Technicians in server rooms sometimes have to work at the rack itself, where there is no desk. They need a console drawer: a screen, keyboard and touchpad that take up one rack unit, pull out for use and fold away afterwards. One person uses it standing, a few times a week, and may lean on its front edge.

It serves one server, over DVI or VGA and USB, and has one USB socket at the front. The screen goes dark when folded down. A worn keyboard must be replaceable with the drawer still in the rack. A later version for several servers will need a field for channel keys on the working surface. The room is dry, with still air. Power comes from an outside 12 V adapter.

| Need | Target or limit |
|---|---|
| Yearly volume | 2,000 |
| Rack | EIA-310, 19 inch, 1U; 450 mm between posts |
| Rack depth, outer faces of front and rear posts | 550 to 675 mm |
| Projection in front of posts (cabinet door) | at most 60 mm |
| Body depth behind front posts, without cables | at most 530 mm |
| Picture | at least 15 inch, 1920 x 1080 |
| Keys | number pad, letter keys at 19 mm pitch, travel at least 2.5 mm |
| Screen opening | at least 95°, staying at any angle |
| Raised screen, fully tilted back | at least 20 mm clear in front of posts |
| Force to lift screen at its edge | at most 40 N |
| Push on screen's top edge at end of opening | 30 N |
| Load on front edge, drawn out | 100 N |
| Field for later channel keys | at least 240 x 20 mm |
| Power | at most 30 W |
| Air temperature | 0 to 50 °C |
| Mass | at most 12 kg |

---

Lengths are in mm. Depth is measured from the front posts' face, height from the bottom of the rack unit.

## What 1U leaves to work with

**1. One tray with a folding lid.** Screen and keyboard could have separate trays. Two ball slides 26.3 high, one above the other, need 52.6, which is more than 1U. So one tray carries both, and the screen is its lid. The height is shared out as follows:
- tray underside at 1, deck top at 22.2
- key tops at 24
- shut lid from 27.6 to 43.6, which clears the keys by 3.6

**2. Width from the outside in.** Each side needs 6 for the rear-bracket guide, 1.5 for the rail and 13.1 for the slide. With a tray of 406.4 the body is 447.6 wide in the 450 opening. A keyboard module 386 wide with a number pad fits the tray.

**3. A bought membrane keyboard.** Its keys travel 3; thin scissor keyboards usually fall short of 2.5. The module sits on eight studs under a separate deck. The deck comes off after four screws on top and one at each side, all within reach while the drawn-out tray stays on its slides. In the middle behind the keyboard the deck stays plain, and a film 276 x 27 marks the field for the later channel keys.

## Getting the raised screen clear of the rack

**4. Slides with over-travel.** The hinge axis lies 333 behind the posts. Tilted back to 108°, the lid reaches 114 behind its axis, so the tray must travel 447 just to bring it level with the posts. A 450 slide with equal stroke would leave 3, less than the screw heads of the unit above. A 450 slide with 25 of over-travel gives 475 and leaves 28.

**5. Support at four posts.** Front ears alone would be simpler. But 100 N at 525 in front of the posts is 52.5 N m. Over a slot pitch of 31.75 that pulls about 830 N on a screw each side. At 8.5 from the bend, on half of a neck 22 high and 2.5 thick (11.5 mm³), this gives about 610 MPa, too much for S355. So each side also has a rear bracket.

**6. Telescoping rear brackets.** Fixed rails would need a version for each rack depth. A forked strap sliding in a channel covers 479 to 750 with one set of parts. At 750 it still overlaps the channel by 106.

## Holding a 3 kg lid inside 16 mm

**7. Friction hinges with six faces.** The lid is about 3.1 kg with its centre 0.17 m from the axis: 3.1 x 9.81 x 0.17 = 5.2 N m when level. Two rubbing faces under 1080 N, at 5 mm radius and a friction of 0.1, hold only 1.1 N m. Two extra plates per hinge make six faces and 3.2 N m, so the pair holds 6.4 N m. Disc springs keep the squeeze as the faces wear. Lifting the level lid takes (6.4 + 5.2) / 0.357 = 32 N at its edge, so a much tighter setting would break the 40 N limit.

**8. A slim hardened post.** Only a blade 2.5 thick and 9 wide stands between deck and lid. At the stop, 30 N on the top edge plus the lid's weight puts about 6.4 N m on each blade at deck level, or 200 MPa. The posts and leaves are C45, hardened to 40 HRC. A horn on the post, behind the lid, meets the leaf at 108°.

**9. A 17.3 inch panel.** The lid's shell is 424.6 wide and takes its cover glass of 416 x 254. A plunger switch in the deck, pressed 2.5 by the shut lid, turns the backlight off.

## Keeping the server's plugs still

**10. Video board in a fixed rear box.** In the tray, it would drag every server cable along. In the box, only our own four harnesses and a bonding lead move. Of the 22 W budget the panel takes 16 W, so about 6 W is left for everything else. Sixty vent holes of 4.5 serve the box, without a fan.

**11. A two-link cable arm.** Loose harnesses would sag into the unit below. Two links, 290.6 between holes, reach 581; their outer pivots part to 511 at full stroke.

## Sheet, moulding and the grip

**12. Strength where the load runs.** Pan, deck and back shell are 1.2 S355; at 1.5 they would add about 1 kg. Ears and rear brackets are 2.5 S355. Rails (1.5), channels (1.2), rear box, cover and bezel (1) are DC01.

**13. The grip is a slot in the front moulding.** It takes four fingertips and keeps the whole front within 50 of the posts.

## Making it at 2,000 a year

- **Sheet parts:** laser-cut and bent, so no press tools. One thickness and one bend radius per part, with flanges long enough for the die. Powder coat, masked at screws and studs for earthing; the cable arm's links are blackened instead.
- **Hinge posts and leaves:** bent soft, then hardened and blackened.
- **Hinge shafts:** turned, flats milled.
- **Hinge washers and plates:** blanked from strip and tumbled.
- **Front moulding and lid cap:** injection-moulded ABS, with draft and even walls.
- **Films and foam:** die-cut.
- **Bought:** slides, panel, keyboard, touchpad, lid switch, disc springs, harnesses, clinch parts and screws.

## Order of assembly

1. Press in the clinch parts; weld the standoffs to the channels before powder coating.
2. Join rails, slides, ears and channels to the rear cover; hang the box below, with its video board in place and the harnesses plugged in.
3. Stack the hinges and set each to 3.2 N m, with two nuts locked on each other.
4. Fix hinges and panel in the back shell and plug in its two harnesses; close it with bezel and cap.
5. Fit moulding, front board, touchpad, keyboard and key board to the pan.
6. Bolt on the lid, route the harnesses, close the deck, add the inner slide members.
7. Push in the tray, fit the cable arm, tie the harnesses to it. The rear brackets slide in later, once the drawer is in the rack.
8. Test picture, keys, lid switch, earthing and hinge torque.

## Check against the brief

| Target | Verdict |
|---|---|
| 19 inch, 1U | met: 482.6 over ears, body 447.6 wide, top at 43.6 |
| Rack depth | met: 479 to 750 |
| Front projection | met: 50 |
| Body depth | met: 478, to the rear studs |
| Picture | met: 17.3 inch, 1920 x 1080 |
| Keys | met: pitch 19, travel 3, number pad |
| Opening angle | met: 108° |
| Staying at any angle | to be tested: 6.4 against 5.2 N m, if friction is 0.1 |
| Clear of posts | met: 28 |
| Lifting force | to be tested: 32 N worked out |
| 30 N at the stop | to be tested: blade at 200 MPa |
| 100 N at front edge | missed if 25 kg is for a pair: 74 against 61 N m; stronger slides to be found and tested |
| Key field | met: 259 x 27 clear rectangle |
| Keyboard change in the rack | met: six screws free the deck and eight nuts the module, with the tray on its slides |
| DVI or VGA, USB, dark when folded | to be tested once pin-out and firmware are done: DVI-I and USB B at the rear, USB A in front, lid switch pressed 2.5 |
| Power | to be tested: budget 22 W |
| 0 to 50 °C | to be tested |
| Mass | to be tested: estimate 9.7 kg |

The weak spots I accept or must close:
- **Slides.** Their rated 25 kg, spread over the tray, gives 25 x 9.81 x 0.25 = 61 N m at their front ends. The 100 N load alone gives 54 N m, and the tray and lid add an estimated 13 with the screen tilted back. With the lid still shut, its centre lies 0.22 m further forward and adds 3.1 x 9.81 x 0.22 = 7, so 74 in all. If the rating is for a pair, as is usual, it is exceeded, so this test comes first. The slides must carry 74 / (9.81 x 0.25) = 30.2 kg, so before release they must be ones rated for at least 35 kg a pair, since the weights are estimates, with the same size and over-travel. Whether any are made must still be checked. The model still has the slides rated 25 kg.
- **Liquid.** Nothing is sealed against spills; the foam round the panel only keeps dust out.
- **Hinges.** They are our own parts, and their hold depends on greased friction, so each is set by measured torque.
- **Electronics.** The scaler still has a generic pin-out, and no firmware is written. Both must be finished before release.

design.py (build123d, millimetres) builds the pieces and their assembly, and ends with product, the parts list, where each made piece names the folder of its shop programs. Its other words: bodies: what moves as one, the first standing still; joins: how the copies of a body hold; joints: a tree, each at 0 in the pose drawn; after: joints that move first; holds_by: the pair that keeps a setting, or hand, or load; stops: copies that meet at the end of a range; loops: pins that close a linkage; followers: pushed along until they touch; cables: drawn only; order: each copy with the way it comes from, and how far; show: about six seconds of the product at work; stands: false if it is held, hung or bolted down; mounted: what a wall, door or bench holds; comes_out: pulls right out; in_place: wound, tied or threaded where it sits; carries: the load of its use; yearly: how many are made in a year; spec: the ratings, loads, sizes and flows of such a product; tools: tool points with their payload. Part 1 of 2:

FILE: design.py
"""1U rack console drawer: fixed frame, sliding tray with keyboard and touchpad, and an LCD lid on two friction hinges."""
from math import cos, hypot, radians, sin, tan

from build123d import *


# Rack faces: EIA-310, 19 inch, 1U. The front posts' face is y = 0.
UNIT_H, RACK_W, RACK_COLUMNS, RACK_ROWS, RACK_SLOT = 43.6, 482.6, 465.1, 31.75, (9, 6.8)
MID_Z = UNIT_H / 2
EAR_T, EAR_R, EAR_W, EAR_H, NECK_H, STRAP_H = 2.5, 3.75, 15, 43, 22, 34.4
EAR_STRAP, EAR_SCREWS = (34, 84), (41, 77)
REAR_POST = 479
REAR_STRAP, REAR_STRAP_H, REAR_TRAVEL, FORK_W, GUIDE_T = (86, 462), 36, 271, 7.9, 1.8  # for posts 479 to 750 apart

# Side rails and ball slides
RAIL_X, RAIL_T, RAIL_Z, RAIL_L, HEM_END, HEM_Z = 216.3, 1.5, (1, 40), 470, 410, 30
CHANNEL_T, CHANNEL_H, CHANNEL_W, CHANNEL_Y, CHANNEL_GAP = 1.2, 39.6, 5.4, (32, 463), 6
RAIL_OUT = RAIL_X + RAIL_T
CHANNEL_X = RAIL_OUT + CHANNEL_GAP
STRAP_X = RAIL_OUT + GUIDE_T + 0.2
SLIDE_Y, SLIDE_L, SLIDE_T, SLIDE_HS, SLIDE_BALL, STROKE = 12, 450, 1.2, (26.3, 19.9, 13.5), 2.5, 475
SLIDE_W = 13.1  # the middle of the slide's side space, 12.7 +0.8/-0
SLIDE_Z = SLIDE_HS[0] / 2
RAIL_SCREWS, TRAY_SCREWS = (59, 368, 445), (75, 200, 325)

# Holes for M3 and M4 screws and for the clinch parts
M3, M4, CLINCH_M3, CLINCH_M4, POST_M4 = 3.4, 4.5, 4.2, 5.4, 7.1
NEST = 0.3  # a side, between coated sheet pieces that go into each other

# Tray
SKIN_T, SKIN_R, SHEET_T = 1.2, 1.8, 1  # pan, deck and back shell; the lighter covers
PAN_Z, PAN_TOP, PAN_L = 1, 21, 350
PAN_X, FLOOR_Z, DECK_Z = RAIL_X - SLIDE_W, PAN_Z + SKIN_T, PAN_TOP + SKIN_T
DECK_X, DECK_TAB_Y, DECK_TAB_W, DECK_TAB_Z = PAN_X - SKIN_T - NEST, 51, 22, 6
DECK_SCREWS = [(-182, 290), (-172, 290), (186, 290), (195, 290)]
DECK_POSTS = DECK_SCREWS + [(x, y) for x in (-112, -55, -2, 100) for y in (10, 92)] + [(-70, 292), (70, 292)]  # ten more bear the deck from below
BLANK_Y, BLANK_SIZE = 304, (276, 27, 14)
SWITCH_AT, SWITCH_D, SWITCH_TRAVEL, SWITCH_PRESSED = (192, 311), 7, 4, 2.5
PAD_AT, PAD_SIZE, PAD_BUTTON, PAD_Z, PAD_TAB_T, PAD_CLICK = (-61, 52), (84, 72), 17, PAN_Z + 16, 1.2, 0.5
PAD_SCREWS = [(PAD_AT[0] + i * 47, PAD_AT[1] + j * 25) for i in (-1, 1) for j in (-1, 1)]
BOARD_T, BOARD_Z, FILM_T = 1.6, PAN_Z + 6, 0.5
BOARD_TOP = BOARD_Z + BOARD_T
USB_X, USB_Z, USB_WINDOW, LAMP_X, LAMP_Z, LAMP_D = 155, 12.2, (15, 8), 187, 10.5, 5  # USB type A
FRONT_BOARD_W, FRONT_BOARD_Y, LAMP_LEAD, PAD_LEAD_X = 28, (-7.5, 40), (USB_X + 10, 25), -27
FRONT_BOARD_SCREWS = [(USB_X - 9, 15), (USB_X + 9, 15)]

# Front moulding
FRONT_PLAN = [(-220, 10), (-208, -50), (84, -50), (109, -14.5), (218, -14.5), (218, 10)]
FRONT_WALL, FRONT_LEAN, FRONT_BROW, FRONT_SLOPE = 2.4, 12, -13, 18
GRIP_AT, GRIP_SIZE, LABEL_AT, LABEL_SIZE = (8, -29.5), (110, 16, 8), (-119, -29.5), (122, 16, 8)
FRONT_SCREWS, FRONT_SCREW_Z, BOSS_D, PILOT_D, PILOT_L = (-185, -125, -65, 10, 78, 125, 176), 17, 5.8, 2.3, 9

# Keyboard: a bought module, replaceable as a whole, with its domes, membranes and lock lamps inside
PITCH, KEY_TRAVEL, KEY_TOP, KEY_SIDE, KEY_CROWN, CROWN_LEAN, KEY_R = 19, 3, 24, 2.6, 3, 25, 1.8
KEYS_X, KEYS_Y, MAIN_W, FUNCTION_D = 10 * PITCH, 131, 15.5 * PITCH, 16
NUMPAD_X = KEYS_X - 4 * PITCH
ROWS = [[1] * 4 + [4.5] + [1] * 7, [2] + [1] * 10 + [1.5, 1, 1], [1.5] + [1] * 11 + [2, 1], [1.25] + [1] * 12 + [1.25, 1], [1] * 13 + [1.5, 1]]
KEY_UNITS = {"Key": 1, "Tab key": 1.25, "Wide key": 1.5, "Double key": 2, "Space bar": 4.5}
KEY_SIZES = {name: (units * PITCH, PITCH) for name, units in KEY_UNITS.items()} | {"Function key": (MAIN_W / 17, FUNCTION_D)}
WELLS = [(-KEYS_X, KEYS_Y, MAIN_W - KEYS_X, KEYS_Y + 5 * PITCH + FUNCTION_D), (NUMPAD_X, KEYS_Y, KEYS_X, KEYS_Y + 5 * PITCH)]
FRAME_X, FRAME_Y = 193, (113, 271)
KEY_Z, PLUNGER_W, PLUNGER_L, PLUNGER_PLAY = 16.4, 5.2, 6, 0.2  # the caps' lower edge, and the plunger under each
WELL_Z = KEY_Z - KEY_TRAVEL
KEY_STUDS, FRAME_EAR, FRAME_EAR_T, FRAME_SLOT = [(x, y) for x in (-180, -60, 60, 180) for y in (107, 277)], 5, 2.5, (5.2, 3.6)
FIELD_AT, FIELD, FIELD_DEPTH, PIPE_D, PIPE_PITCH = (154, 248), (72, 22), 1.2, 3.6, 18
LOCK_LAMPS = [(FIELD_AT[0] + n * PIPE_PITCH, FIELD_AT[1]) for n in (-1, 0, 1)]
KEY_BOARD, KEY_BOARD_SCREWS = (-45, 284, 45, 330), [(x, y) for x in (-40, 40) for y in (289, 325)]  # the encoder, behind the module
TAIL_X, KEY_LEADS = 3, {"keys": 312, "switch": 299}  # its sockets for the module's tail, and along its right edge

# Lid, in its own frame: origin on the hinge axis, y up the screen, z toward the user
AXIS_Y, LID_T, LID_X, LID_Y, LID_OPEN, LID_STOP = 333, 16, 212.3, (-3, 339), 101, 108
AXIS_Z = UNIT_H - LID_T / 2
NOTCH_X, NOTCH_Y, SLIT_W, SLIT_Y, LID_FOOT_X = 197, 10, 4.5, 16, 135
SCREEN_Y, SCREEN, PANEL, PANEL_Z = 183, (404, 238), (416, 254), (-3, 6)
PANEL_SCREWS = [(x, SCREEN_Y + j * 132) for x in (-120, 120) for j in (-1, 1)]
MENU_Y, MENU_SIZE, MENU_KEYS, MENU_BOARD, MENU_LAMP_D = 26, (137, 17, 9), (-44, -31, -18, -5, 8, 21, 46), (160, 30), 4
CAP_X, CAP_H, CAP_WALL, CAP_RECESS_AT, CAP_RECESS = 221, 18, 2, (159, 9), (100, 8, 6)
CAP_FACE, BEZEL_Y = AXIS_Z - DECK_Z, (LID_Y[0] + SKIN_T + NEST, LID_Y[1] - SKIN_T - NEST)
CAP_SCREWS, FOOT_SCREWS, LID_SCREW_Z, CAP_FLOOR = (-180, -60, 60, 180), (-110, 0, 110), 0, 2.5

# Friction hinges, about their axis; no stock hinge has a blade and fits a lid of 16. All but the blade is inside or behind the lid
# Six faces at radius 5, in MoS2 grease, under 1080 N. The nuts are set to a measured 3.2 N m a hinge and locked on each other; the level lid needs 5.2 N m.
HINGE_X, HINGE_T, HINGE_BEND_R, RING_R, SHAFT_D, SHAFT_PLAY, SHAFT_FLATS, SHAFT_L, HEAD_D, HEAD_L = 171, 2.5, 3.75, 6.2, 7, 0.15, 5, 31.5, 10, 4
JOURNAL_L, SEAT_D, SEAT_L, THREAD_D, THREAD_PITCH, RELIEF_D, RELIEF_L = 12, 6, 24.2, 5, 0.8, 3.9, 1.2  # each step lies inside a thrust washer
FRICTION_D, FRICTION_T, FLATS_PLAY, THIN_NUT = 12.5, 1, 0.03, 2.5
PIN_D, PIN_L, PIN_R, PIN_ANGLE, EYE_R = 3, 8, 8.8, -15, 3  # a spring pin, 3.4 free, keeps the friction plates from turning; it is drawn as its holes squeeze it
DISC_T, DISC_CONE, DISC_PAIRS = 0.7, 0.12, 6  # nested pairs, face to face: 1.1 of squeeze in all
FOOT_X, FOOT_Y, FOOT_STUDS = 199.5, (-38, 13), [(194.5, -33), (194.5, -17)]
LEAF_X, LEAF_Y, LEAF_STUDS = 209, (7.5, 55), [(204, 18), (204, 49), (190, 49)]
BLADE_W, BLADE_LEAN, BLADE_PLAY = 9, 11, 0.75  # the play is a side, in the deck's slot
HORN_L, HORN_W, SPUR, HORN_WAY = 10.3, 3.5, (14.5, -7), 12  # the stop behind the lid, and the back shell's notch for it
POST_X, PAIR_L, PIN_AT = HINGE_X - HINGE_T / 2, 2 * DISC_T + DISC_CONE, Vector(PIN_R, 0).rotate(Axis.Z, PIN_ANGLE)
PACKS_X = (POST_X - 3 * FRICTION_T, POST_X + HINGE_T)  # washer, plate and washer on each side of the post
WEB_X, STACK_X = PACKS_X[0] - HINGE_T, PACKS_X[1] + 3 * FRICTION_T
DISCS_X = (STACK_X + HINGE_T, STACK_X + HINGE_T + DISC_PAIRS * PAIR_L)

# Rear box and cable arm
BOX_X, BOX_Y, BOX_SCREWS, BOX_SCREW_Z, COVER_SCREWS, COVER_Z = 202, (413, RAIL_L), (-180, -60, 60, 180), 34, (425, 458), 28
BOX_WALLS = (BOX_Y[0] + 2 * SHEET_T + NEST, BOX_Y[1] - 2 * SHEET_T - NEST)  # their inner faces
VIDEO_BOX, VIDEO_SCREWS = (-30, 425, 192, 467), [(x, y) for x in (-25, 187) for y in (430, 462)] + [(66, 462), (134, 462)]
VIDEO_LEADS, PANEL_PLUG, VIDEO_PEGS_Y = {"keys": 151, "front": 163.5, "menu": 176}, (118, 441), BOX_WALLS[1] - 2.5
PORTS = {"power": (0, 14.2, 11, 13), "video": (110, 14, 25, 9.4), "console": (150, 14.2, 13, 12), "front port": (171, 14.2, 13, 12)}  # DC 5.5 x 2.5, DVI-I, USB type B
JACK_SCREWS = [(PORTS["video"][0] + s * 15.36, PORTS["video"][1]) for s in (1, -1)]  # 4-40 UNC, as the DVI socket has them
REAR_STUDS = [(40, 14), (-25, 10)]  # for the rack's earth lead and the power cord's clip
ARM_X, ARM_Y, ARM_L, ARM_JOG, ARM_W, ARM_T, NYLON_T = 100, 382, 290, 18, 18, 2, 0.8
ARM_PIVOTS, ELBOW = [(ARM_X, ARM_Y + ARM_JOG), (ARM_X, ARM_Y - ARM_JOG)], (ARM_X - ARM_L, ARM_Y)
PIVOT_L, TAB_X, TAB_Y, CABLE_WAY_X = (10, 14), (87, 170), (378, 374), 145  # the tabs of box and pan that bear the arm
TIES_X, HARNESS_H, CLAMP_H, CLAMP_REACH = (ARM_X - 45, ARM_X - ARM_L + 50), 4.6, 10, 16
LOOP_X, LOOP_LIFT = TIES_X[1] - 34, 2  # the centre of the harnesses' slack loop, which lies over the elbow's rivet and is drawn out as the arm opens
HARNESSES = {"keys": (3.5, 7), "panel": (4.5, 3), "front": (4, -1.25), "menu": (2.5, -4.5), "bond": (2.5, -7)}  # diameter, and lane outward of a link's middle: no bend is under 4 diameters
CLAMP_X, LID_CLAMP = ARM_X + 34, (98, 20)
CLAMP_STUDS = [(CLAMP_X, y - CLAMP_REACH) for _, y in ARM_PIVOTS] + [(LID_CLAMP[0], LID_CLAMP[1] + CLAMP_REACH)]
BOND_STUDS, TOOTHED_T, TERMINAL_T, TERMINAL_L = [(163, 393), (142, 303), (152, 38)], 0.5, 0.8, 13  # on box, pan and back shell
BOX_FLOOR_Z, SHELL_Z = PAN_Z + SHEET_T, SKIN_T - LID_T / 2
ARM_Z = [PAN_Z + length - 0.7 - NYLON_T - ARM_T for length in PIVOT_L]  # the wave washer takes up the 0.7

SIDES = (1, -1)
UP, DOWN = (Align.CENTER, Align.CENTER, Align.MIN), (Align.CENTER, Align.CENTER, Align.MAX)


def key_layout():
    """Piece, x, y and turn of each of the 104 keys."""
    name_of, keys = {units: name for name, units in KEY_UNITS.items()}, []
    for row, widths in enumerate(ROWS):
        keys += [(name_of[w], (sum(widths[:i]) + w / 2) * PITCH - KEYS_X, KEYS_Y + (row + 0.5) * PITCH, 0) for i, w in enumerate(widths)]
    keys += [("Function key", (i + 0.5) * KEY_SIZES["Function key"][0] - KEYS_X, KEYS_Y + 5 * PITCH + FUNCTION_D / 2, 0) for i in range(17)]
    numpad = [("Key", c + 0.5, r + 0.5, 0) for r in range(5) for c in range(4) if r == 4 or c == 2 or (r and c < 2)]
    numpad += [("Double key", 1, 0.5, 0), ("Double key", 3.5, 1, 90), ("Double key", 3.5, 3, 90)]
    return keys + [(name, NUMPAD_X + c * PITCH, KEYS_Y + r * PITCH, turn) for name, c, r, turn in numpad]


def keys_of(name):
    return [Location((x, y, KEY_Z), (0, 0, turn)) for kind, x, y, turn in KEYS if kind == name]


def blade_front(z):
    """Where the front edge of a hinge's blade lies at the height z, both from the axis."""
    return z * tan(radians(BLADE_LEAN)) - RING_R / cos(radians(BLADE_LEAN))


KEYS = key_layout()


# ---- Shared features

def span(x0, y0, x1, y1, grow=0, radius=0):
    """A rectangle by its corners."""
    with BuildSketch(mode=Mode.PRIVATE) as outline:
        with Locations(((x0 + x1) / 2, (y0 + y1) / 2)):
            Rectangle(abs(x1 - x0) + 2 * grow, abs(y1 - y0) + 2 * grow)
        if radius:
            fillet(outline.vertices(), radius)
    return outline.sketch


def slanted(at, size, radius=1, grow=0):
    """The leaning field of the styling: length, height and lean."""
    w, h, lean = size[0] / 2 + grow, size[1] / 2 + grow, size[2] / 2 * (1 + 2 * grow / size[1])
    with BuildSketch(mode=Mode.PRIVATE) as outline:
        with Locations(at):
            Polygon((-w - lean, -h), (w - lean, -h), (w + lean, h), (-w + lean, h), align=None)
        fillet(outline.vertices(), radius)
    return outline.sketch


def flange(a, b, face, to, t, r=None):
    """A square bend of inside radius r (or t) on the edge a to b of a plate that lies to its left; from the plate's outer face up or down to z = to."""
    way, along, reach = (1 if to > face else -1), Vector(b) - Vector(a), t + (r or t)
    with BuildPart(mode=Mode.PRIVATE) as bent:
        with BuildSketch(Plane((*a, face), x_dir=along.cross(Vector(0, 0, 1)), z_dir=-along)):
            with Locations((0, reach * way)):
                Circle(reach)
                Circle(reach - t, mode=Mode.SUBTRACT)
            add(span(0, 0, reach, reach * way), mode=Mode.INTERSECT)
            add(span(reach - t, reach * way, reach, to - face))
        extrude(amount=-along.length)
    return bent.part


def pierce(plane, points, d, depth=None):
    """Holes through the piece in hand, or only within depth of the plane."""
    with BuildSketch(plane, mode=Mode.PRIVATE) as holes:
        with Locations(*points):
            Circle(d / 2)
    extrude(holes.sketch, amount=depth or RACK_W, both=True, mode=Mode.SUBTRACT)


def handed(part, side):
    return part if side > 0 else mirror(part, Plane.XY)


# ---- Fixed frame; these lie flat: x along the rack's depth, y up, z outward

def make_side_rail(side=1):
    hem_r = 1.5 * RAIL_T
    top = RAIL_Z[1] - hem_r
    with BuildPart() as rail:
        with BuildSketch():
            add(span(0, RAIL_Z[0], RAIL_L, top))
        extrude(amount=RAIL_T)
        with BuildSketch(Plane.YZ):  # open hem along the top edge
            with Locations((top, RAIL_T - hem_r)):
                Circle(hem_r)
                Circle(hem_r - RAIL_T, mode=Mode.SUBTRACT)
            add(span(top, -2 * hem_r, RAIL_Z[1], RAIL_T), mode=Mode.INTERSECT)
            add(span(HEM_Z, RAIL_T - 2 * hem_r, top, 2 * RAIL_T - 2 * hem_r))
        extrude(amount=HEM_END)
        pierce(Plane.XY, [(y, SLIDE_Z) for y in RAIL_SCREWS + EAR_SCREWS], M4)
        pierce(Plane.XY, [(y, BOX_SCREW_Z) for y in COVER_SCREWS], M3)
    return handed(rail.part, side)


def make_channel(side=1):
    (front, rear), low, high = CHANNEL_Y, MID_Z - CHANNEL_H / 2 + 2 * CHANNEL_T, MID_Z + CHANNEL_H / 2 - 2 * CHANNEL_T
    with BuildPart() as channel:
        with BuildSketch():
            add(span(front, low, rear, high))
        extrude(amount=-CHANNEL_T)
        add(flange((front, low), (rear, low), 0, -CHANNEL_W, CHANNEL_T))
        add(flange((rear, high), (front, high), 0, -CHANNEL_W, CHANNEL_T))
    return handed(channel.part, side)


def ear(plate_x, face, strap, height):
    """A strap on the plane x = plate_x, with a neck that is bent out into a rack ear, which bears on the post at y = face."""
    way = 1 if face > strap[1] else -1
    root, tip = face - way * EAR_R, RACK_W / 2 - plate_x
    with BuildPart(mode=Mode.PRIVATE) as bracket:
        with BuildSketch():
            add(span(strap[0], -height / 2, strap[1], height / 2, radius=3))
            add(span(sum(strap) / 2, -NECK_H / 2, root, NECK_H / 2))
        extrude(amount=EAR_T)
        add(flange((root, -way * NECK_H / 2), (root, way * NECK_H / 2), 0, tip - 4, EAR_T, EAR_R))
        with BuildSketch(Plane.YZ.offset(face)):
            add(span(-EAR_H / 2, tip - EAR_W, EAR_H / 2, tip, radius=2.5))
            with Locations(*[(s * RACK_ROWS / 2, RACK_COLUMNS / 2 - plate_x) for s in SIDES]):
                SlotOverall(*RACK_SLOT, rotation=90, mode=Mode.SUBTRACT)
        extrude(amount=way * EAR_T)
    return bracket.part


EAR_TAPS = [(y, s * (MID_Z - SLIDE_Z)) for y in EAR_SCREWS for s in SIDES]  # M4; one ear serves either side


def make_front_ear():
    with BuildPart() as bracket:
        add(ear(RAIL_OUT, 0, EAR_STRAP, STRAP_H))
        pierce(Plane.XY, EAR_TAPS, 4)
        pierce(Plane.XY, [(RAIL_SCREWS[0], s * (MID_Z - SLIDE_Z)) for s in SIDES], POST_M4 + 0.9)
    return bracket.part


def make_rear_bracket(side=1):
    """Goes into its channel from the rear of the rack, once the drawer is between the posts."""
    tip, level = REAR_STRAP[0], SLIDE_Z - MID_Z
    with BuildPart() as bracket:
        add(ear(STRAP_X, REAR_POST, REAR_STRAP, REAR_STRAP_H))
        with BuildSketch():  # a fork with a flared mouth passes the channel's standoffs
            with Locations(((tip - FORK_W + RAIL_SCREWS[2]) / 2, level)):
                SlotOverall(RAIL_SCREWS[2] - tip + FORK_W + POST_M4 + 0.2, FORK_W)
            Polygon((tip, level - FORK_W / 2 - 1.5), (tip + 8, level - FORK_W / 2), (tip + 8, level + FORK_W / 2), (tip, level + FORK_W / 2 + 1.5), align=None)
        extrude(amount=EAR_T, mode=Mode.SUBTRACT)
    return handed(bracket.part, side)


def make_slide_member(k):
    """Outer (0), middle (1) or inner (2) member of the ball slide; the middle one carries the rows of balls, drawn as bars."""
    web, lip = [(0, 10.9), (3.8, 11.2), (SLIDE_W, 5.4)][k]
    h, t, ball_z = SLIDE_HS[k], SLIDE_T, 7.7
    with BuildPart() as member:
        with BuildSketch(Plane.YZ.offset(SLIDE_Y)):
            add(span(-h / 2, web, h / 2, lip, radius=0.5))
            add(span(t - h / 2, web + (t if k < 2 else -t), h / 2 - t, 2 * lip - web), mode=Mode.SUBTRACT)
        extrude(amount=SLIDE_L)
        for row, start in ((0, 0.55), (1, 0.04)):
            with BuildSketch(Plane.YZ.offset(SLIDE_Y + (start * SLIDE_L if k == 1 else 0))):
                with Locations(*[(s * (SLIDE_HS[row] + SLIDE_HS[row + 1] - 2 * t) / 4, ball_z) for s in SIDES]):
                    Circle(SLIDE_BALL / 2 + (0 if k == 1 else 0.05))
            extrude(amount=0.41 * SLIDE_L if k == 1 else SLIDE_L, mode=Mode.ADD if k == 1 else Mode.SUBTRACT)
        pierce(Plane.XY, [(y, 0) for y in ((DECK_TAB_Y, *TRAY_SCREWS) if k == 2 else RAIL_SCREWS + EAR_SCREWS)], 9 if k == 1 else M4)
    return member.part


# ---- Rear box and cable arm

def make_rear_box():
    t, top = SHEET_T, UNIT_H - 2 * SHEET_T
    x, front, rear = BOX_X - 2 * t, BOX_WALLS[0] + t, BOX_WALLS[1] - t
    with BuildPart() as box:
        with BuildSketch(Plane.XY.offset(PAN_Z)):
            add(span(-x, front, x, rear))
            add(span(TAB_X[0], TAB_Y[0], TAB_X[1], rear, radius=3))
        extrude(amount=t)
        for a, b in [((-x, front), (TAB_X[0] - 2, front)), ((TAB_X[1] + 2, front), (x, front)), ((x, front), (x, rear)), ((x, rear), (-x, rear)), ((-x, rear), (-x, front))]:
            add(flange(a, b, PAN_Z, top, t))
        pierce(Plane.XY, VIDEO_SCREWS + ARM_PIVOTS[:1], CLINCH_M3)
        pierce(Plane.XY, [CLAMP_STUDS[0], BOND_STUDS[0]], 4)
        pierce(Plane.XZ, [(u, BOX_SCREW_Z) for u in BOX_SCREWS], CLINCH_M3)
        pierce(Plane.XZ.offset(-rear), JACK_SCREWS, 3.1, 3 * t)
        pierce(Plane.XZ.offset(-rear), REAR_STUDS, 4, 3 * t)
        with BuildSketch(Plane.XZ.offset(-rear)):  # ports and vents
            for u, z, w, h in PORTS.values():
                with Locations((u, z)):
                    RectangleRounded(w, h, 1)
            with Locations((-110, 17)):
                with GridLocations(7, 7, 20, 3):
                    Circle(2.25)
        extrude(amount=-3 * t, mode=Mode.SUBTRACT)
    return box.part

def make_rear_cover():
    t = SHEET_T
    x, front, rear = RAIL_X - 2 * t, BOX_Y[0] + 2 * t, BOX_Y[1] - 2 * t
    corners = [(-x, front), (x, front), (x, rear), (-x, rear)]
    with BuildPart() as cover:
        with BuildSketch(Plane.XY.offset(UNIT_H)):
            add(span(-x, front, x, rear))
        extrude(amount=-t)
        for a, b in zip(corners, corners[1:] + corners):
            add(flange(a, b, UNIT_H, COVER_Z, t))
        with BuildSketch(Plane.XZ.offset(-BOX_Y[0])):  # a tongue shuts the box's wall, up to the cables' way
            add(span(TAB_X[0] - 7, BOX_FLOOR_Z + 1, CABLE_WAY_X, BOX_SCREW_Z, radius=2))
        extrude(amount=-t)
        pierce(Plane.XZ, [(u, BOX_SCREW_Z) for u in BOX_SCREWS], M3)
        pierce(Plane.YZ, [(y, BOX_SCREW_Z) for y in COVER_SCREWS], CLINCH_M3)
    return cover.part


def make_arm_link():
    with BuildPart() as link:
        with BuildSketch() as outline:
            with BuildLine(mode=Mode.PRIVATE) as spine:
                Polyline((0, 0), (2 * ARM_JOG, ARM_JOG), (ARM_L, ARM_JOG))
            SlotArc(spine.wire(), ARM_W)
        extrude(amount=ARM_T)
        pierce(Plane.XY, [(0, 0), (ARM_L, ARM_JOG)], M4)
    return link.part


def circuit_board(box, screws):
    with BuildPart() as board:
        with BuildSketch():
            add(span(*box))
        extrude(amount=BOARD_T)
        pierce(Plane.XY, screws, 3.2)
    return board.part


def make_video_board():
    with BuildPart() as board:
        add(circuit_board(VIDEO_BOX, VIDEO_SCREWS))
        pierce(Plane.XY, [(PORTS["video"][0] + s * 9.52, VIDEO_PEGS_Y) for s in SIDES], 1.9)  # the video socket's locating pegs
        pierce(Plane.XY, [(x, VIDEO_PEGS_Y - 3.3) for x, _ in JACK_SCREWS], 2)  # and the legs of its shell
    return board.part


def make_key_board():
    return circuit_board(KEY_BOARD, KEY_BOARD_SCREWS)


def make_front_board():
    return circuit_board((USB_X - FRONT_BOARD_W / 2, FRONT_BOARD_Y[0], USB_X + FRONT_BOARD_W / 2, FRONT_BOARD_Y[1]), FRONT_BOARD_SCREWS)


# ---- Tray

FOOT_AT = [(s * x, AXIS_Y + y) for s in SIDES for x, y in FOOT_STUDS]


def make_pan():
    t, reach = SKIN_T, SKIN_T + SKIN_R
    x, front, rear = PAN_X - reach, reach, PAN_L - reach
    with BuildPart() as pan:
        with BuildSketch(Plane.XY.offset(PAN_Z)):
            add(span(-x, front, x, rear))
            add(span(TAB_X[0], front, CLAMP_X + 10, TAB_Y[1], radius=3))
        extrude(amount=t)
        for a, b in [((-x, front), (x, front)), ((x, front), (x, rear)), ((x, rear), (TAB_X[1], rear)), ((TAB_X[0] - 2, rear), (-x, rear)), ((-x, rear), (-x, front))]:
            add(flange(a, b, PAN_Z, PAN_TOP, t, SKIN_R))
        pierce(Plane.XY, FRONT_BOARD_SCREWS + KEY_BOARD_SCREWS + PAD_SCREWS + DECK_POSTS + ARM_PIVOTS[1:], CLINCH_M3)
        pierce(Plane.XY, KEY_STUDS, 3)
        pierce(Plane.XY, FOOT_AT + [CLAMP_STUDS[1], BOND_STUDS[1]], 4)
        pierce(Plane.YZ, [(y, SLIDE_Z) for y in TRAY_SCREWS], CLINCH_M4)
        pierce(Plane.YZ, [(DECK_TAB_Y, SLIDE_Z)], M4)
        pierce(Plane.XZ, [(u, FRONT_SCREW_Z) for u in FRONT_SCREWS], M3, front)
        pierce(Plane.XZ, [(LAMP_X, LAMP_Z)], 6, front)
        with BuildSketch(Plane.XZ):  # the front board passes here
            add(span(USB_X - FRONT_BOARD_W / 2 - 1, BOARD_Z - 1.4, USB_X + FRONT_BOARD_W / 2 + 1, 17.5, radius=1))
        extrude(amount=-t, mode=Mode.SUBTRACT)
    return pan.part


def make_deck():
    """Lies on the pan's walls and standoffs, and comes off while the tray stays on its slides."""
    x, front, rear = DECK_X - SKIN_T - SKIN_R, DECK_TAB_Y - DECK_TAB_W / 2, DECK_TAB_Y + DECK_TAB_W / 2
    with BuildPart() as deck:
        with BuildSketch(Plane.XY.offset(PAN_TOP)):
            add(span(-PAN_X, 0.3, PAN_X, PAN_L, radius=1))
            add(span(-FRAME_X, FRAME_Y[0], FRAME_X, FRAME_Y[1], 0.3, 2), mode=Mode.SUBTRACT)
            with Locations(PAD_AT):
                RectangleRounded(PAD_SIZE[0] + 0.8, PAD_SIZE[1] + 0.8, 2, mode=Mode.SUBTRACT)
            for s in SIDES:  # the hinge's blade and heel fill this slot
                add(span(s * POST_X, AXIS_Y + blade_front(PAN_TOP - AXIS_Z), s * (POST_X + HINGE_T), PAN_L, BLADE_PLAY, 0.6), mode=Mode.SUBTRACT)
                add(span(s * (x - 1), front - 1.5, s * (PAN_X + 5), rear + 1.5, radius=0.5), mode=Mode.SUBTRACT)  # reliefs beside the tab
                add(span(s * (x - 2), front, s * x, rear))
        extrude(amount=SKIN_T)
        add(flange((x, front), (x, rear), DECK_Z, DECK_TAB_Z, SKIN_T, SKIN_R))
        add(flange((-x, rear), (-x, front), DECK_Z, DECK_TAB_Z, SKIN_T, SKIN_R))
        pierce(Plane.XY, DECK_SCREWS, M3)
        pierce(Plane.XY, [SWITCH_AT], SWITCH_D + 0.3)
        pierce(Plane.YZ, [(DECK_TAB_Y, SLIDE_Z)], CLINCH_M4)
    return deck.part


def make_blank_overlay():
    """Covers the place of the optional channel keypad."""
    with BuildPart() as film:
        with BuildSketch():
            add(slanted((0, 0), BLANK_SIZE, 2))
        extrude(amount=FILM_T)
    return film.part


def front_body(inset=0):
    """The front moulding's outside, or the same shape a wall further in."""
    with BuildPart(mode=Mode.PRIVATE) as body:
        with BuildSketch(Plane.XY.offset(PAN_Z)) as plan:
            Polygon(*FRONT_PLAN, align=None)
            if inset:
                offset(amount=-inset, kind=Kind.INTERSECTION)
            fillet(plan.vertices().filter_by_position(Axis.Y, -100, 0), 7.5 - inset)
        extrude(amount=DECK_Z - PAN_Z - inset, taper=FRONT_LEAN)
        split(bisect_by=Plane((0, FRONT_BROW, DECK_Z), z_dir=(0, sin(radians(FRONT_SLOPE)), -cos(radians(FRONT_SLOPE)))).offset(inset))
        split(bisect_by=Plane.XZ)
        fillet(body.edges().filter_by(Axis.X).group_by(Axis.Z)[-1].sort_by(Axis.Y)[0], 8 - inset)
    return body.part


def top_rims(body):
    """The edges round the front moulding's top, or round its ceiling, but for those at the pan."""
    edges = [e for face in body.faces() if face.normal_at().Z > 0.9 for e in face.edges()]
    return [e for e in edges if edges.count(e) == 1 and e.center().Y < -1]


def front_room():
    with BuildPart(mode=Mode.PRIVATE) as room:
        add(front_body(FRONT_WALL))
        with BuildSketch(Plane.XY.offset(PAN_Z)):  # wall round the finger slot
            add(slanted(GRIP_AT, GRIP_SIZE, 3.5, FRONT_WALL - 0.4))
        extrude(amount=DECK_Z, taper=-1, mode=Mode.SUBTRACT)
        for x in FRONT_SCREWS:  # a rib that bears on the pan
            with BuildSketch(Plane.XZ):
                with Locations((x, PAN_Z)):
                    Trapezoid(1.8, DECK_Z, 89.3, rotation=180, align=(Align.CENTER, Align.MAX))
            extrude(amount=-GRIP_AT[1] if abs(x - GRIP_AT[0]) < GRIP_SIZE[0] / 2 else 50, mode=Mode.SUBTRACT)
        roots = [e for e in room.edges() if e.center().Y < -1 and abs((e % 0.5).Z) > 0.9 and any(abs(e.center().X - x) < 2 for x in FRONT_SCREWS)]
        fillet(top_rims(room.part) + roots, FRONT_WALL / 2)
        with BuildSketch(Plane.XZ):  # a screw boss on each rib
            with Locations(*[(x, FRONT_SCREW_Z) for x in FRONT_SCREWS]):
                Circle(BOSS_D / 2)
                Trapezoid(BOSS_D + 0.2, 5, 88.9, rotation=180, align=(Align.CENTER, Align.MAX))
        extrude(amount=PILOT_L + 2, mode=Mode.SUBTRACT)
    return room.part


def front_pilots():
    with BuildPart(mode=Mode.PRIVATE) as pins:
        with BuildSketch(Plane.XZ):
            with Locations(*[(x, FRONT_SCREW_Z) for x in FRONT_SCREWS]):
                Circle(PILOT_D / 2)
        extrude(amount=PILOT_L)
    return pins.part


def front_windows(reach=30):
    with BuildPart(mode=Mode.PRIVATE) as windows:
        with BuildSketch(Plane.XZ.offset(7.5)):
            with Locations((USB_X, USB_Z)):
                RectangleRounded(*USB_WINDOW, 0.8)
            with Locations((LAMP_X, LAMP_Z)):
                Circle(LAMP_D / 2 + 0.05)
        extrude(amount=reach)
    return windows.part


def make_front_moulding():
    with BuildPart() as front:
        add(front_body())
        fillet(top_rims(front.part), 1.5)
        add(front_room(), mode=Mode.SUBTRACT)
        with BuildSketch(Plane.XY.offset(DECK_Z)):
            add(slanted(GRIP_AT, GRIP_SIZE, 2))
        extrude(amount=-DECK_Z, taper=1, mode=Mode.SUBTRACT)
        with BuildSketch(Plane(Location((0, FRONT_BROW, DECK_Z), (FRONT_SLOPE, 0, 0)))):  # label field
            add(slanted((LABEL_AT[0], (LABEL_AT[1] - FRONT_BROW) / cos(radians(FRONT_SLOPE))), LABEL_SIZE, 1.5))
        extrude(amount=-0.6, taper=25, mode=Mode.SUBTRACT)
        add(front_pilots(), mode=Mode.SUBTRACT)
        add(front_windows(), mode=Mode.SUBTRACT)
    return front.part


# ---- Lid

LEAF_AT = [(s * x, y) for s in SIDES for x, y in LEAF_STUDS]


def lid_shell(x, y0, y1, face, to, t, r):
    """A shallow tray, notched at its lower corners."""
    x, y0, y1 = x - t - r, y0 + t + r, y1 - t - r
    with BuildPart(mode=Mode.PRIVATE) as shell:
        with BuildSketch(Plane.XY.offset(face)):
            add(span(-x, NOTCH_Y, x, y1))
            add(span(-NOTCH_X, y0, NOTCH_X, y1))
        extrude(amount=t if to > face else -t)
        for a, b in [((-LID_FOOT_X, y0), (LID_FOOT_X, y0)), ((x, NOTCH_Y), (x, y1)), ((x, y1), (-x, y1)), ((-x, y1), (-x, NOTCH_Y))]:
            add(flange(a, b, face, to, t, r))
    return shell.part


def lid_screw_holes(d):
    pierce(Plane.XZ.offset(-LID_Y[1]), [(x, LID_SCREW_Z) for x in CAP_SCREWS], d, 3)
    pierce(Plane.XZ.offset(-LID_Y[0]), [(x, LID_SCREW_Z) for x in FOOT_SCREWS], d, 3)


def make_back_shell():
    with BuildPart() as shell:
        add(lid_shell(LID_X, *LID_Y, -LID_T / 2, LID_T / 2 - 0.5, SKIN_T, SKIN_R))
        with BuildSketch():  # notches for the hinges' horns; the cables enter through the right one
            for s, x in zip(SIDES, (LID_FOOT_X + 4, WEB_X)):
                add(span(s * x, LID_Y[0], s * (STACK_X + 2), HORN_WAY, radius=2))
        extrude(amount=-LID_T, mode=Mode.SUBTRACT)
        pierce(Plane.XY, PANEL_SCREWS, CLINCH_M3)
        pierce(Plane.XY, LEAF_AT + [CLAMP_STUDS[2], BOND_STUDS[2]], 4)
        lid_screw_holes(M3)
    return shell.part


def make_bezel():
    with BuildPart() as bezel:
        add(lid_shell(LID_X - SKIN_T - NEST, *BEZEL_Y, LID_T / 2, SKIN_T + SKIN_R - LID_T / 2, SHEET_T, SHEET_T))
        with BuildSketch(Plane.XY.offset(LID_T / 2)):  # beside the foot's flange, a lip hides each hinge
            for s in SIDES:
                add(span(s * (LID_FOOT_X + SHEET_T), LID_Y[0], s * NOTCH_X, NOTCH_Y, radius=0.5))
        extrude(amount=-SHEET_T)
        with BuildSketch(Plane.XY.offset(LID_T / 2)):
            with Locations((0, SCREEN_Y)):
                RectangleRounded(*SCREEN, 1)
            add(slanted((0, MENU_Y), MENU_SIZE, 1.5))
            with Locations(*[(s * HINGE_X, 0) for s in SIDES]):
                SlotOverall(2 * SLIT_Y, SLIT_W, rotation=90)
        extrude(amount=-SHEET_T, mode=Mode.SUBTRACT)
        lid_screw_holes(CLINCH_M3)
    return bezel.part


def cap_body(inset=0):
    rear, lean = inset - LID_T / 2, 0.2 * (CAP_H - inset)
    with BuildPart(mode=Mode.PRIVATE) as body:
        with BuildSketch(Plane.YZ):
            Polygon((0, rear), (7 - inset / 2, rear + 0.2), (CAP_H - inset, 6 + inset / 2), (CAP_H - inset, CAP_FACE - inset - 0.3), (0, CAP_FACE - inset), align=None)
        extrude(amount=CAP_X, both=True)
        with BuildSketch():
            Polygon((inset - CAP_X, 0), (CAP_X - inset, 0), (CAP_X - inset - lean, CAP_H - inset), (inset + lean - CAP_X, CAP_H - inset), align=None)
        extrude(amount=LID_T, both=True, mode=Mode.INTERSECT)
    return body.part


def cap_room():
    with BuildPart(mode=Mode.PRIVATE) as room:
        add(cap_body(CAP_WALL))
        with BuildSketch(Plane.XZ):  # wall round each screw well
            with Locations(*[(x, LID_SCREW_Z - 4) for x in CAP_SCREWS]):
                SlotCenterToCenter(8, 10, rotation=90)
        extrude(amount=-CAP_H, taper=-1, mode=Mode.SUBTRACT)
        fillet([e for e in room.edges() if e.center().Y > 1 and not (abs((e % 0.5).Y) > 0.99 and abs(e.center().X) < CAP_X - 20)], CAP_WALL / 2)
    return room.part


def cap_recess(reach=2):
    with BuildPart(mode=Mode.PRIVATE) as recess:
        with BuildSketch(Plane.XY.offset(CAP_FACE - 0.9)):
            add(slanted(CAP_RECESS_AT, CAP_RECESS, 1))
        extrude(amount=reach, taper=-2)
    return recess.part


def make_top_cap():
    with BuildPart() as cap:
        add(cap_body())
        fillet([e for e in cap.edges() if e.center().Y > 1], 1.2)
        add(cap_room(), mode=Mode.SUBTRACT)
        with BuildSketch(Plane.XZ.offset(-CAP_FLOOR)):  # screw wells in the rear slope
            with Locations(*[(x, LID_SCREW_Z - 0.8) for x in CAP_SCREWS]):
                SlotCenterToCenter(1.6, 6.6, rotation=90)
        extrude(amount=-CAP_H, taper=-1, mode=Mode.SUBTRACT)
        pierce(Plane.XZ, [(x, LID_SCREW_Z) for x in CAP_SCREWS], M3)
        add(cap_recess(), mode=Mode.SUBTRACT)
    return cap.part


def make_panel_gasket():
    with BuildPart() as gasket:
        with BuildSketch():
            RectangleRounded(*PANEL, 2)
            RectangleRounded(SCREEN[0] + 2, SCREEN[1] + 2, 1, mode=Mode.SUBTRACT)
        extrude(amount=1.5)
    return gasket.part


def make_menu_diffuser():
    with BuildPart() as film:
        with BuildSketch():
            RectangleRounded(*MENU_BOARD, 2)
        extrude(amount=FILM_T)
    return film.part


def make_menu_strip():
    with BuildPart() as film:
        add(make_menu_diffuser())
        pierce(Plane.XY, [(x, 0) for x in MENU_KEYS], MENU_LAMP_D)
    return film.part


def make_menu_board():
    # touch pads underneath; the lamps on top shine down through the holes
    with BuildPart() as board:
        Box(*MENU_BOARD, BOARD_T, align=UP)
        pierce(Plane.XY, [(x, 0) for x in MENU_KEYS], 2.1)
    return board.part


# ---- Friction hinge; z along its axis, outward

def keyed_hole(play=FLATS_PLAY):
    with BuildSketch(mode=Mode.PRIVATE) as hole:
        Circle(SHAFT_D / 2 + 0.05)
        Rectangle(2 * SHAFT_D, SHAFT_FLATS + play, mode=Mode.INTERSECT)
    return hole.sketch


def make_hinge_post(side=1):
    """A slim blade, whose foot stands on the pan and whose heel is flush with the deck. Behind the lid, its horn stops the leaf's flange."""
    floor, deck = FLOOR_Z - AXIS_Z, DECK_Z - AXIS_Z
    root, shoulder = floor + HINGE_T + HINGE_BEND_R, deck - 4
    throat, tip = (Vector(y, SHELL_Z).rotate(Axis.Z, 180 - LID_STOP) for y in (4, HORN_L))
    with BuildPart() as post:
        with BuildSketch() as outline:
            Polygon((FOOT_Y[0], root), (FOOT_Y[1], root), (FOOT_Y[1], shoulder), (SPUR[0], deck), *[(blade_front(z) + BLADE_W, z) for z in (deck, SPUR[1])], SPUR, (tip.X + HORN_W, tip.Y), tip, throat,
                    Vector(-RING_R, 0).rotate(Axis.Z, -BLADE_LEAN), (blade_front(shoulder), shoulder), (FOOT_Y[0], shoulder), align=None)
            fillet([v for v in outline.vertices() if root + 1 < v.Y < 0 and v.X < FOOT_Y[1] - 1 or v.Y > deck + 1 and v.X > tip.X + 1], 1.5)
            Circle(RING_R)
            fillet([v for v in outline.vertices() if v.X > 0 and 0 < v.Y < RING_R / 2 or v.X > FOOT_Y[1] + 1 and v.Y < deck + 1], 1)  # the horn's throat, and the heel
        extrude(amount=HINGE_T)
        add(flange((FOOT_Y[0], root), (FOOT_Y[1], root), 0, FOOT_X - POST_X, HINGE_T, HINGE_BEND_R))
        pierce(Plane.XY, [(0, 0)], SHAFT_D)
        pierce(Plane.XY, [PIN_AT], PIN_D)
        pierce(Plane.XZ.offset(-floor), [(y, x - POST_X) for x, y in FOOT_STUDS], M4, HINGE_T)
    return handed(post.part, side)


def make_friction_plate():
    with BuildPart() as plate:
        with BuildSketch() as outline:
            Circle(RING_R)
            SlotCenterPoint(PIN_AT / 2, PIN_AT, 2 * EYE_R)
            fillet([v for v in outline.vertices() if abs(v.Y) > 0.1 and hypot(v.X, v.Y) < RING_R + 0.01], 1)
        extrude(amount=FRICTION_T)
        pierce(Plane.XY, [(0, 0)], SHAFT_D + 0.1)
        pierce(Plane.XY, [PIN_AT], PIN_D)
    return plate.part


def make_hinge_leaf(side=1):
    """Keyed on the shaft. Its flange crosses the post, and reaches the back shell's side wall above the lid's notch."""
    root = SHELL_Z + HINGE_T + HINGE_BEND_R
    with BuildPart() as leaf:
        with BuildSketch():
            Circle(RING_R)
            add(span(0, root, LEAF_Y[1], RING_R))
            add(keyed_hole(), mode=Mode.SUBTRACT)
        extrude(amount=HINGE_T)
        add(flange((LEAF_Y[0], root), (LEAF_Y[1], root), 0, LEAF_X - WEB_X, HINGE_T, HINGE_BEND_R))
        with BuildSketch(Plane.XZ):
            add(span(0, NOTCH_X - WEB_X - 2, NOTCH_Y + 2, LEAF_X, radius=2))
        extrude(amount=LID_T, mode=Mode.SUBTRACT)
        pierce(Plane.XZ.offset(-SHELL_Z), [(y, x - WEB_X) for x, y in LEAF_STUDS], M4, HINGE_T)
    return handed(leaf.part, side)


def make_hinge_shaft():
    with BuildPart() as shaft:
        Cylinder(HEAD_D / 2, HEAD_L, align=DOWN)
        for d, length in ((SHAFT_D - SHAFT_PLAY, JOURNAL_L), (SEAT_D, SEAT_L)):  # the journal, and the seat of the springs
            with BuildSketch():
                Circle(d / 2)
                Rectangle(HEAD_D, SHAFT_FLATS, mode=Mode.INTERSECT)
            extrude(amount=length)
        Cylinder(RELIEF_D / 2, SHAFT_L, align=UP)
        with Locations((0, 0, SHAFT_L)):
            Cylinder(THREAD_D / 2, SHAFT_L - SEAT_L - RELIEF_L, align=DOWN)
        chamfer(shaft.edges().sort_by(Axis.Z)[-1], 0.5)
    return shaft.part


def keyed_washer(t, play):
    with BuildPart() as washer:
        with BuildSketch():
            Circle(FRICTION_D / 2)
            add(keyed_hole(play), mode=Mode.SUBTRACT)
        extrude(amount=t)
    return washer.part


def make_friction_washer():
    return keyed_washer(FRICTION_T, FLATS_PLAY)


def make_thrust_washer():
    return keyed_washer(HINGE_T, SHAFT_PLAY)


# ---- Bought parts

def make_ring(bore, outside, height, z=0):
    with BuildPart() as ring:
        with BuildSketch(Plane.XY.offset(z)):
            Circle(outside / 2)
            if bore:
                Circle(bore / 2, mode=Mode.SUBTRACT)
        extrude(amount=height)
    return ring.part

def make_screw(d, length, head=5.6, high=2.4, hexagon=0):
    with BuildPart() as screw:
        Cylinder(head / 2, high, align=UP)
        fillet(screw.edges().sort_by(Axis.Z)[-1], 0.55 * high)
        Cylinder(d / 2, length, align=DOWN)
        with BuildSketch(Plane.XY.offset(high)):
            if hexagon:
                RegularPolygon(hexagon / 2, 6, major_radius=False)
            else:
                Rectangle(2.8, 0.7)
                Rectangle(0.7, 2.8)
        extrude(amount=-1.3, mode=Mode.SUBTRACT)
    return screw.part


def make_nut(d, flats, height, collar=0):
    with BuildPart() as nut:
        with BuildSketch():
            RegularPolygon(flats / 2, 6, major_radius=False)
        extrude(amount=height)
        Cylinder(flats / 2 - 0.3, height + collar, align=UP)
        Hole(d / 2)
    return nut.part


def make_clinch_nut(d, shank, body, height):
    return make_ring(d, body, height) + make_ring(d, shank, 0.9, -0.9)


def make_guide_washer():
    with BuildPart() as washer:
        add(make_ring(8, 15, GUIDE_T))
        chamfer(washer.edges().group_by(Axis.Z)[-1].sort_by(SortBy.LENGTH)[-1], 1.3)
    return washer.part


def make_shoulder_rivet(grip):
    """As set: its tail is rolled over a washer, which bears on the shoulder."""
    return make_ring(0, 9, 1.2) + make_ring(0, 4.3, grip, -grip) + make_ring(0, 9, 0.8, -grip - 0.8) + make_ring(1.8, 4.6, 0.8, -grip - 1.6)


def make_disc_spring():
    """As it is squeezed in the hinge; its free cone is 0.3 high."""
    with BuildPart() as disc:
        with BuildSketch(Plane.XZ):
            Polygon((6.25, 0), (6.25, DISC_T), (3.1, DISC_T + DISC_CONE), (3.1, DISC_CONE), align=None)
        revolve(axis=Axis.Z)
    return disc.part


def make_lcd_panel():
    seat = 6 - LID_T / 2
    with BuildPart() as panel:
        with BuildSketch(Plane.XY.offset(PANEL_Z[0])):
            with Locations((0, SCREEN_Y)):
                Rectangle(*PANEL)
        extrude(amount=PANEL_Z[1] - PANEL_Z[0])
        with BuildSketch(Plane.XY.offset(seat)):
            with Locations(*PANEL_SCREWS):
                RectangleRounded(12, 12, 1)
                Circle(M3 / 2, mode=Mode.SUBTRACT)
        extrude(amount=1)
    return panel.part


def make_touchpad():
    w, d = PAD_SIZE
    with BuildPart() as pad:
        with BuildSketch():
            RectangleRounded(w, d, 1.8)
        extrude(amount=DECK_Z + 0.4 - PAD_Z)
        with BuildSketch():
            RectangleRounded(w + 18, d - 12, 3)
            with Locations(*[(x - PAD_AT[0], y - PAD_AT[1]) for x, y in PAD_SCREWS]):
                Circle(M3 / 2, mode=Mode.SUBTRACT)
        extrude(amount=PAD_TAB_T)
        with BuildSketch(Plane.XY.offset(2)):
            add(span(-w / 2, -d / 2, w / 2, PAD_BUTTON - d / 2))
        extrude(amount=5, mode=Mode.SUBTRACT)
    return pad.part


def make_touchpad_button():
    with BuildPart() as button:
        with BuildSketch(Plane.XY.offset(2 + PAD_CLICK)):
            RectangleRounded(PAD_SIZE[0] / 2 - 0.4, PAD_BUTTON - 0.4, 1.6)
        extrude(amount=DECK_Z + 0.4 - PAD_Z - 2 - PAD_CLICK)
    return button.part


def make_key_frame():
    """The keyboard module's housing. Its ears have slots, since a moulding this long scatters by more than a hole's play."""
    with BuildPart() as frame:
        with BuildSketch(Plane.XY.offset(FLOOR_Z)):
            add(span(-FRAME_X, FRAME_Y[0], FRAME_X, FRAME_Y[1], radius=2))
        extrude(amount=DECK_Z - FLOOR_Z)
        with BuildSketch(Plane.XY.offset(FLOOR_Z)):  # ears, under the deck
            for x, y in KEY_STUDS:
                add(span(x, y, x, sum(FRAME_Y) / 2, FRAME_EAR, 1.5))
            with Locations(*KEY_STUDS):
                SlotOverall(*FRAME_SLOT, mode=Mode.SUBTRACT)
        extrude(amount=FRAME_EAR_T)
        with Locations((PAD_LEAD_X, sum(FRAME_Y) / 2, FLOOR_Z)):  # a cable groove
            Box(6, FRAME_Y[1] - FRAME_Y[0], 4, align=UP, mode=Mode.SUBTRACT)
        with BuildSketch(Plane.XY.offset(WELL_Z)):
            for well in WELLS:
                add(span(*well, radius=1.5))
        extrude(amount=DECK_Z - WELL_Z, mode=Mode.SUBTRACT)
        with Locations(*[(x, y, WELL_Z) for _, x, y, _ in KEYS]):
            Box(PLUNGER_W + PLUNGER_PLAY, PLUNGER_W + PLUNGER_PLAY, PLUNGER_L + 0.3, align=DOWN, mode=Mode.SUBTRACT)
        with BuildSketch(Plane.XY.offset(DECK_Z)):  # the sunk field of the lock lamps
            with Locations(FIELD_AT):
                SlotOverall(*FIELD)
        extrude(amount=-FIELD_DEPTH, taper=35, mode=Mode.SUBTRACT)
    return frame.part


def make_keycap(name="Key"):
    (w, d), top = (size - KEY_SIDE for size in KEY_SIZES[name]), KEY_TOP - KEY_Z
    spread = 2 * (top - KEY_CROWN) * tan(radians(CROWN_LEAN))
    with BuildPart() as key:
        with BuildSketch():
            Rectangle(w + spread, d + spread)
        extrude(amount=top, taper=CROWN_LEAN)
        fillet([e for e in key.edges() if 0.1 < e.center().Z < top - 0.1], KEY_R)
        with BuildSketch():
            RectangleRounded(w, d, KEY_R)
        extrude(amount=top, mode=Mode.INTERSECT)
        Box(PLUNGER_W, PLUNGER_W, PLUNGER_L, align=DOWN)
    return key.part


def make_lid_switch():  # its body, under the deck
    return make_ring(0, 9.5, 6.5, -6.5 - SKIN_T) + make_ring(0, SWITCH_D, 3 + SKIN_T, -SKIN_T) - make_ring(0, 3.6, 9, -6)


def make_switch_plunger():
    foot, top = SWITCH_TRAVEL - 6, UNIT_H - LID_T - DECK_Z + SWITCH_PRESSED
    with BuildPart() as plunger:
        add(make_ring(0, 3.5, top - foot, foot))
        fillet(plunger.edges().sort_by(Axis.Z)[-1], 1.2)
    return plunger.part


def make_cable_clamp():  # the harnesses run along x
    with BuildPart() as clamp:
        with BuildSketch():
            add(span(-5, -CLAMP_REACH - 5, 5, ARM_W / 2 + 1, radius=1))
        extrude(amount=2.5)
        Box(8, 4, CLAMP_H, align=UP)
        with Locations((0, 0, CLAMP_H)):
            Box(8, ARM_W + 2, HARNESS_H + 2)
            Box(8, ARM_W, HARNESS_H, mode=Mode.SUBTRACT)
        pierce(Plane.XY, [(0, -CLAMP_REACH)], M4)
    return clamp.part


def make_cord_clip():  # drawn shut on its stud, with the cord along x
    with BuildPart() as clip:
        with BuildSketch(Plane.YZ):
            with Locations((10, 3.2)):
                Circle(3.2)
            add(span(-5, 0, 10, 2.4))
            with Locations((10, 3.2)):
                Circle(2, mode=Mode.SUBTRACT)
        extrude(amount=5, both=True)
        pierce(Plane.XY, [(0, 0)], 4.4)
    return clip.part


def make_ring_terminal():  # the wire leaves along x
    with BuildPart() as terminal:
        with BuildSketch():
            Circle(4.25)
            add(span(0, -1.7, TERMINAL_L - 4, 1.7))
            Circle(2.15, mode=Mode.SUBTRACT)
        extrude(amount=TERMINAL_T)
        with BuildSketch(Plane.YZ.offset(TERMINAL_L)):
            with Locations((0, 2)):
                Circle(2)
                Circle(1.2, mode=Mode.SUBTRACT)
        extrude(amount=-5)
    return terminal.part


def make_video_socket():  # its flange lies on the box's wall, at y = 0; its pins are not drawn
    z = PORTS["video"][1] - BOARD_TOP
    with BuildPart() as socket:
        with BuildSketch(Plane.XZ):
            add(span(-18.4, 0, 18.4, 2 * z))
            with Locations(*[(x - PORTS["video"][0], z) for x, _ in JACK_SCREWS]):
                Circle(2.85 / 2, mode=Mode.SUBTRACT)
        extrude(amount=9.3)
        with BuildSketch(Plane.XZ):
            add(span(-12, z - 4, 12, z + 4, radius=1.5))
        extrude(amount=-6.5)
    return socket.part


def make_jack_screw():
    return make_nut(2.85, 4.75, 4) + make_ring(0, 2.85, 6, -5.5) + make_ring(0, 4.5, 0.5)


def make_cable_tie():  # round a link and its harnesses
    with BuildPart() as tie:
        with BuildSketch(Plane.YZ):
            add(span(-ARM_W / 2, 0, ARM_W / 2, ARM_T + HARNESS_H, 0.9, 1))
            add(span(-ARM_W / 2, 0, ARM_W / 2, ARM_T + HARNESS_H), mode=Mode.SUBTRACT)
        extrude(amount=1.25, both=True)
        with Locations((0, 0, ARM_T + HARNESS_H)):
            Box(4.5, 4.5, 3.5, align=UP)
    return tie.part


def make_lamp():
    with BuildPart() as lamp:
        Cylinder(LAMP_D / 2, 4.5, align=UP)
        fillet(lamp.edges().sort_by(Axis.Z)[-1], 1.2)
        Cylinder(2.9, 1, align=DOWN)
        Box(3, 0.5, 14, align=DOWN)
    return lamp.part


# ---- Places

def on(points, z, way=1):
    """On a level face, pointing up or down."""
    return [Location((*p, z), (0 if way > 0 else 180, 0, 0)) for p in points]


def beside(x, points, way=1):
    """On the right and then the left side, x from the middle, pointing outward or inward."""
    return [Plane((s * x, *p), x_dir=(0, 1, 0), z_dir=(s * way, 0, 0)).location for s in SIDES for p in points]


def across(y, points, way=1):
    """On a face across the rack, pointing to the rear or the front."""
    return [Plane((x, y, z), x_dir=(1, 0, 0), z_dir=(0, way, 0)).location for x, z in points]


def flat_side(x, side, y=0, z=0):
    return Plane((side * x, y, z), x_dir=(0, 1, 0), z_dir=(1, 0, 0)).location


LID = Location((0, AXIS_Y, AXIS_Z), (180 - LID_OPEN, 0, 0))
MENU_Z = LID_T / 2 - SHEET_T
rail_holes, tray_holes, tab_holes = [(y, SLIDE_Z) for y in RAIL_SCREWS], [(y, SLIDE_Z) for y in TRAY_SCREWS], [(DECK_TAB_Y, SLIDE_Z)]
ear_holes, cover_holes = [(y, SLIDE_Z) for y in EAR_SCREWS], [(y, BOX_SCREW_Z) for y in COVER_SCREWS]
box_holes = [(x, BOX_SCREW_Z) for x in BOX_SCREWS]
cap_holes, foot_holes = [(x, LID_SCREW_Z) for x in CAP_SCREWS], [(x, LID_SCREW_Z) for x in FOOT_SCREWS]


def on_axis(x, way=1):
    return [LID * place for place in beside(x, [(0, 0)], way)]


def on_posts(x, length, at=Vector()):
    """On the hinges' fixed side: for a piece of that length, from x outward."""
    return [flat_side(x + length * (s < 0), s, AXIS_Y + at.X, AXIS_Z + at.Y) for s in SIDES]


def on_pivots(above):
    """Over each link of the cable arm, on its standoff."""
    return [Pos(*at, z + ARM_T + above) for at, z in zip(ARM_PIVOTS, ARM_Z)]


def on_sheets(points, above=0, turns=(0, 0, 0)):
    """On the floors of box, pan and back shell; above None: in their far faces."""
    floors = (PAN_Z, PAN_Z, -LID_T / 2) if above is None else (BOX_FLOOR_Z + above, FLOOR_Z + above, SHELL_Z + above)
    return [frame * Location((*at, z), (0, 0, turn)) for frame, at, z, turn in zip((Location(), Location(), LID), points, floors, turns)]


TERMINALS = on_sheets(BOND_STUDS, TOOTHED_T, (180, 90, -90))
REAR_WALL = BOX_WALLS[1] + SHEET_T

if __name__ == "__main__":
    m3x5, m3x8, m4x6, m4x8 = make_screw(3, 5), make_screw(3, 8), make_screw(4, 6, 7.6, 2.2, 2.5), make_screw(4, 8, 7.6, 2.2, 2.5)
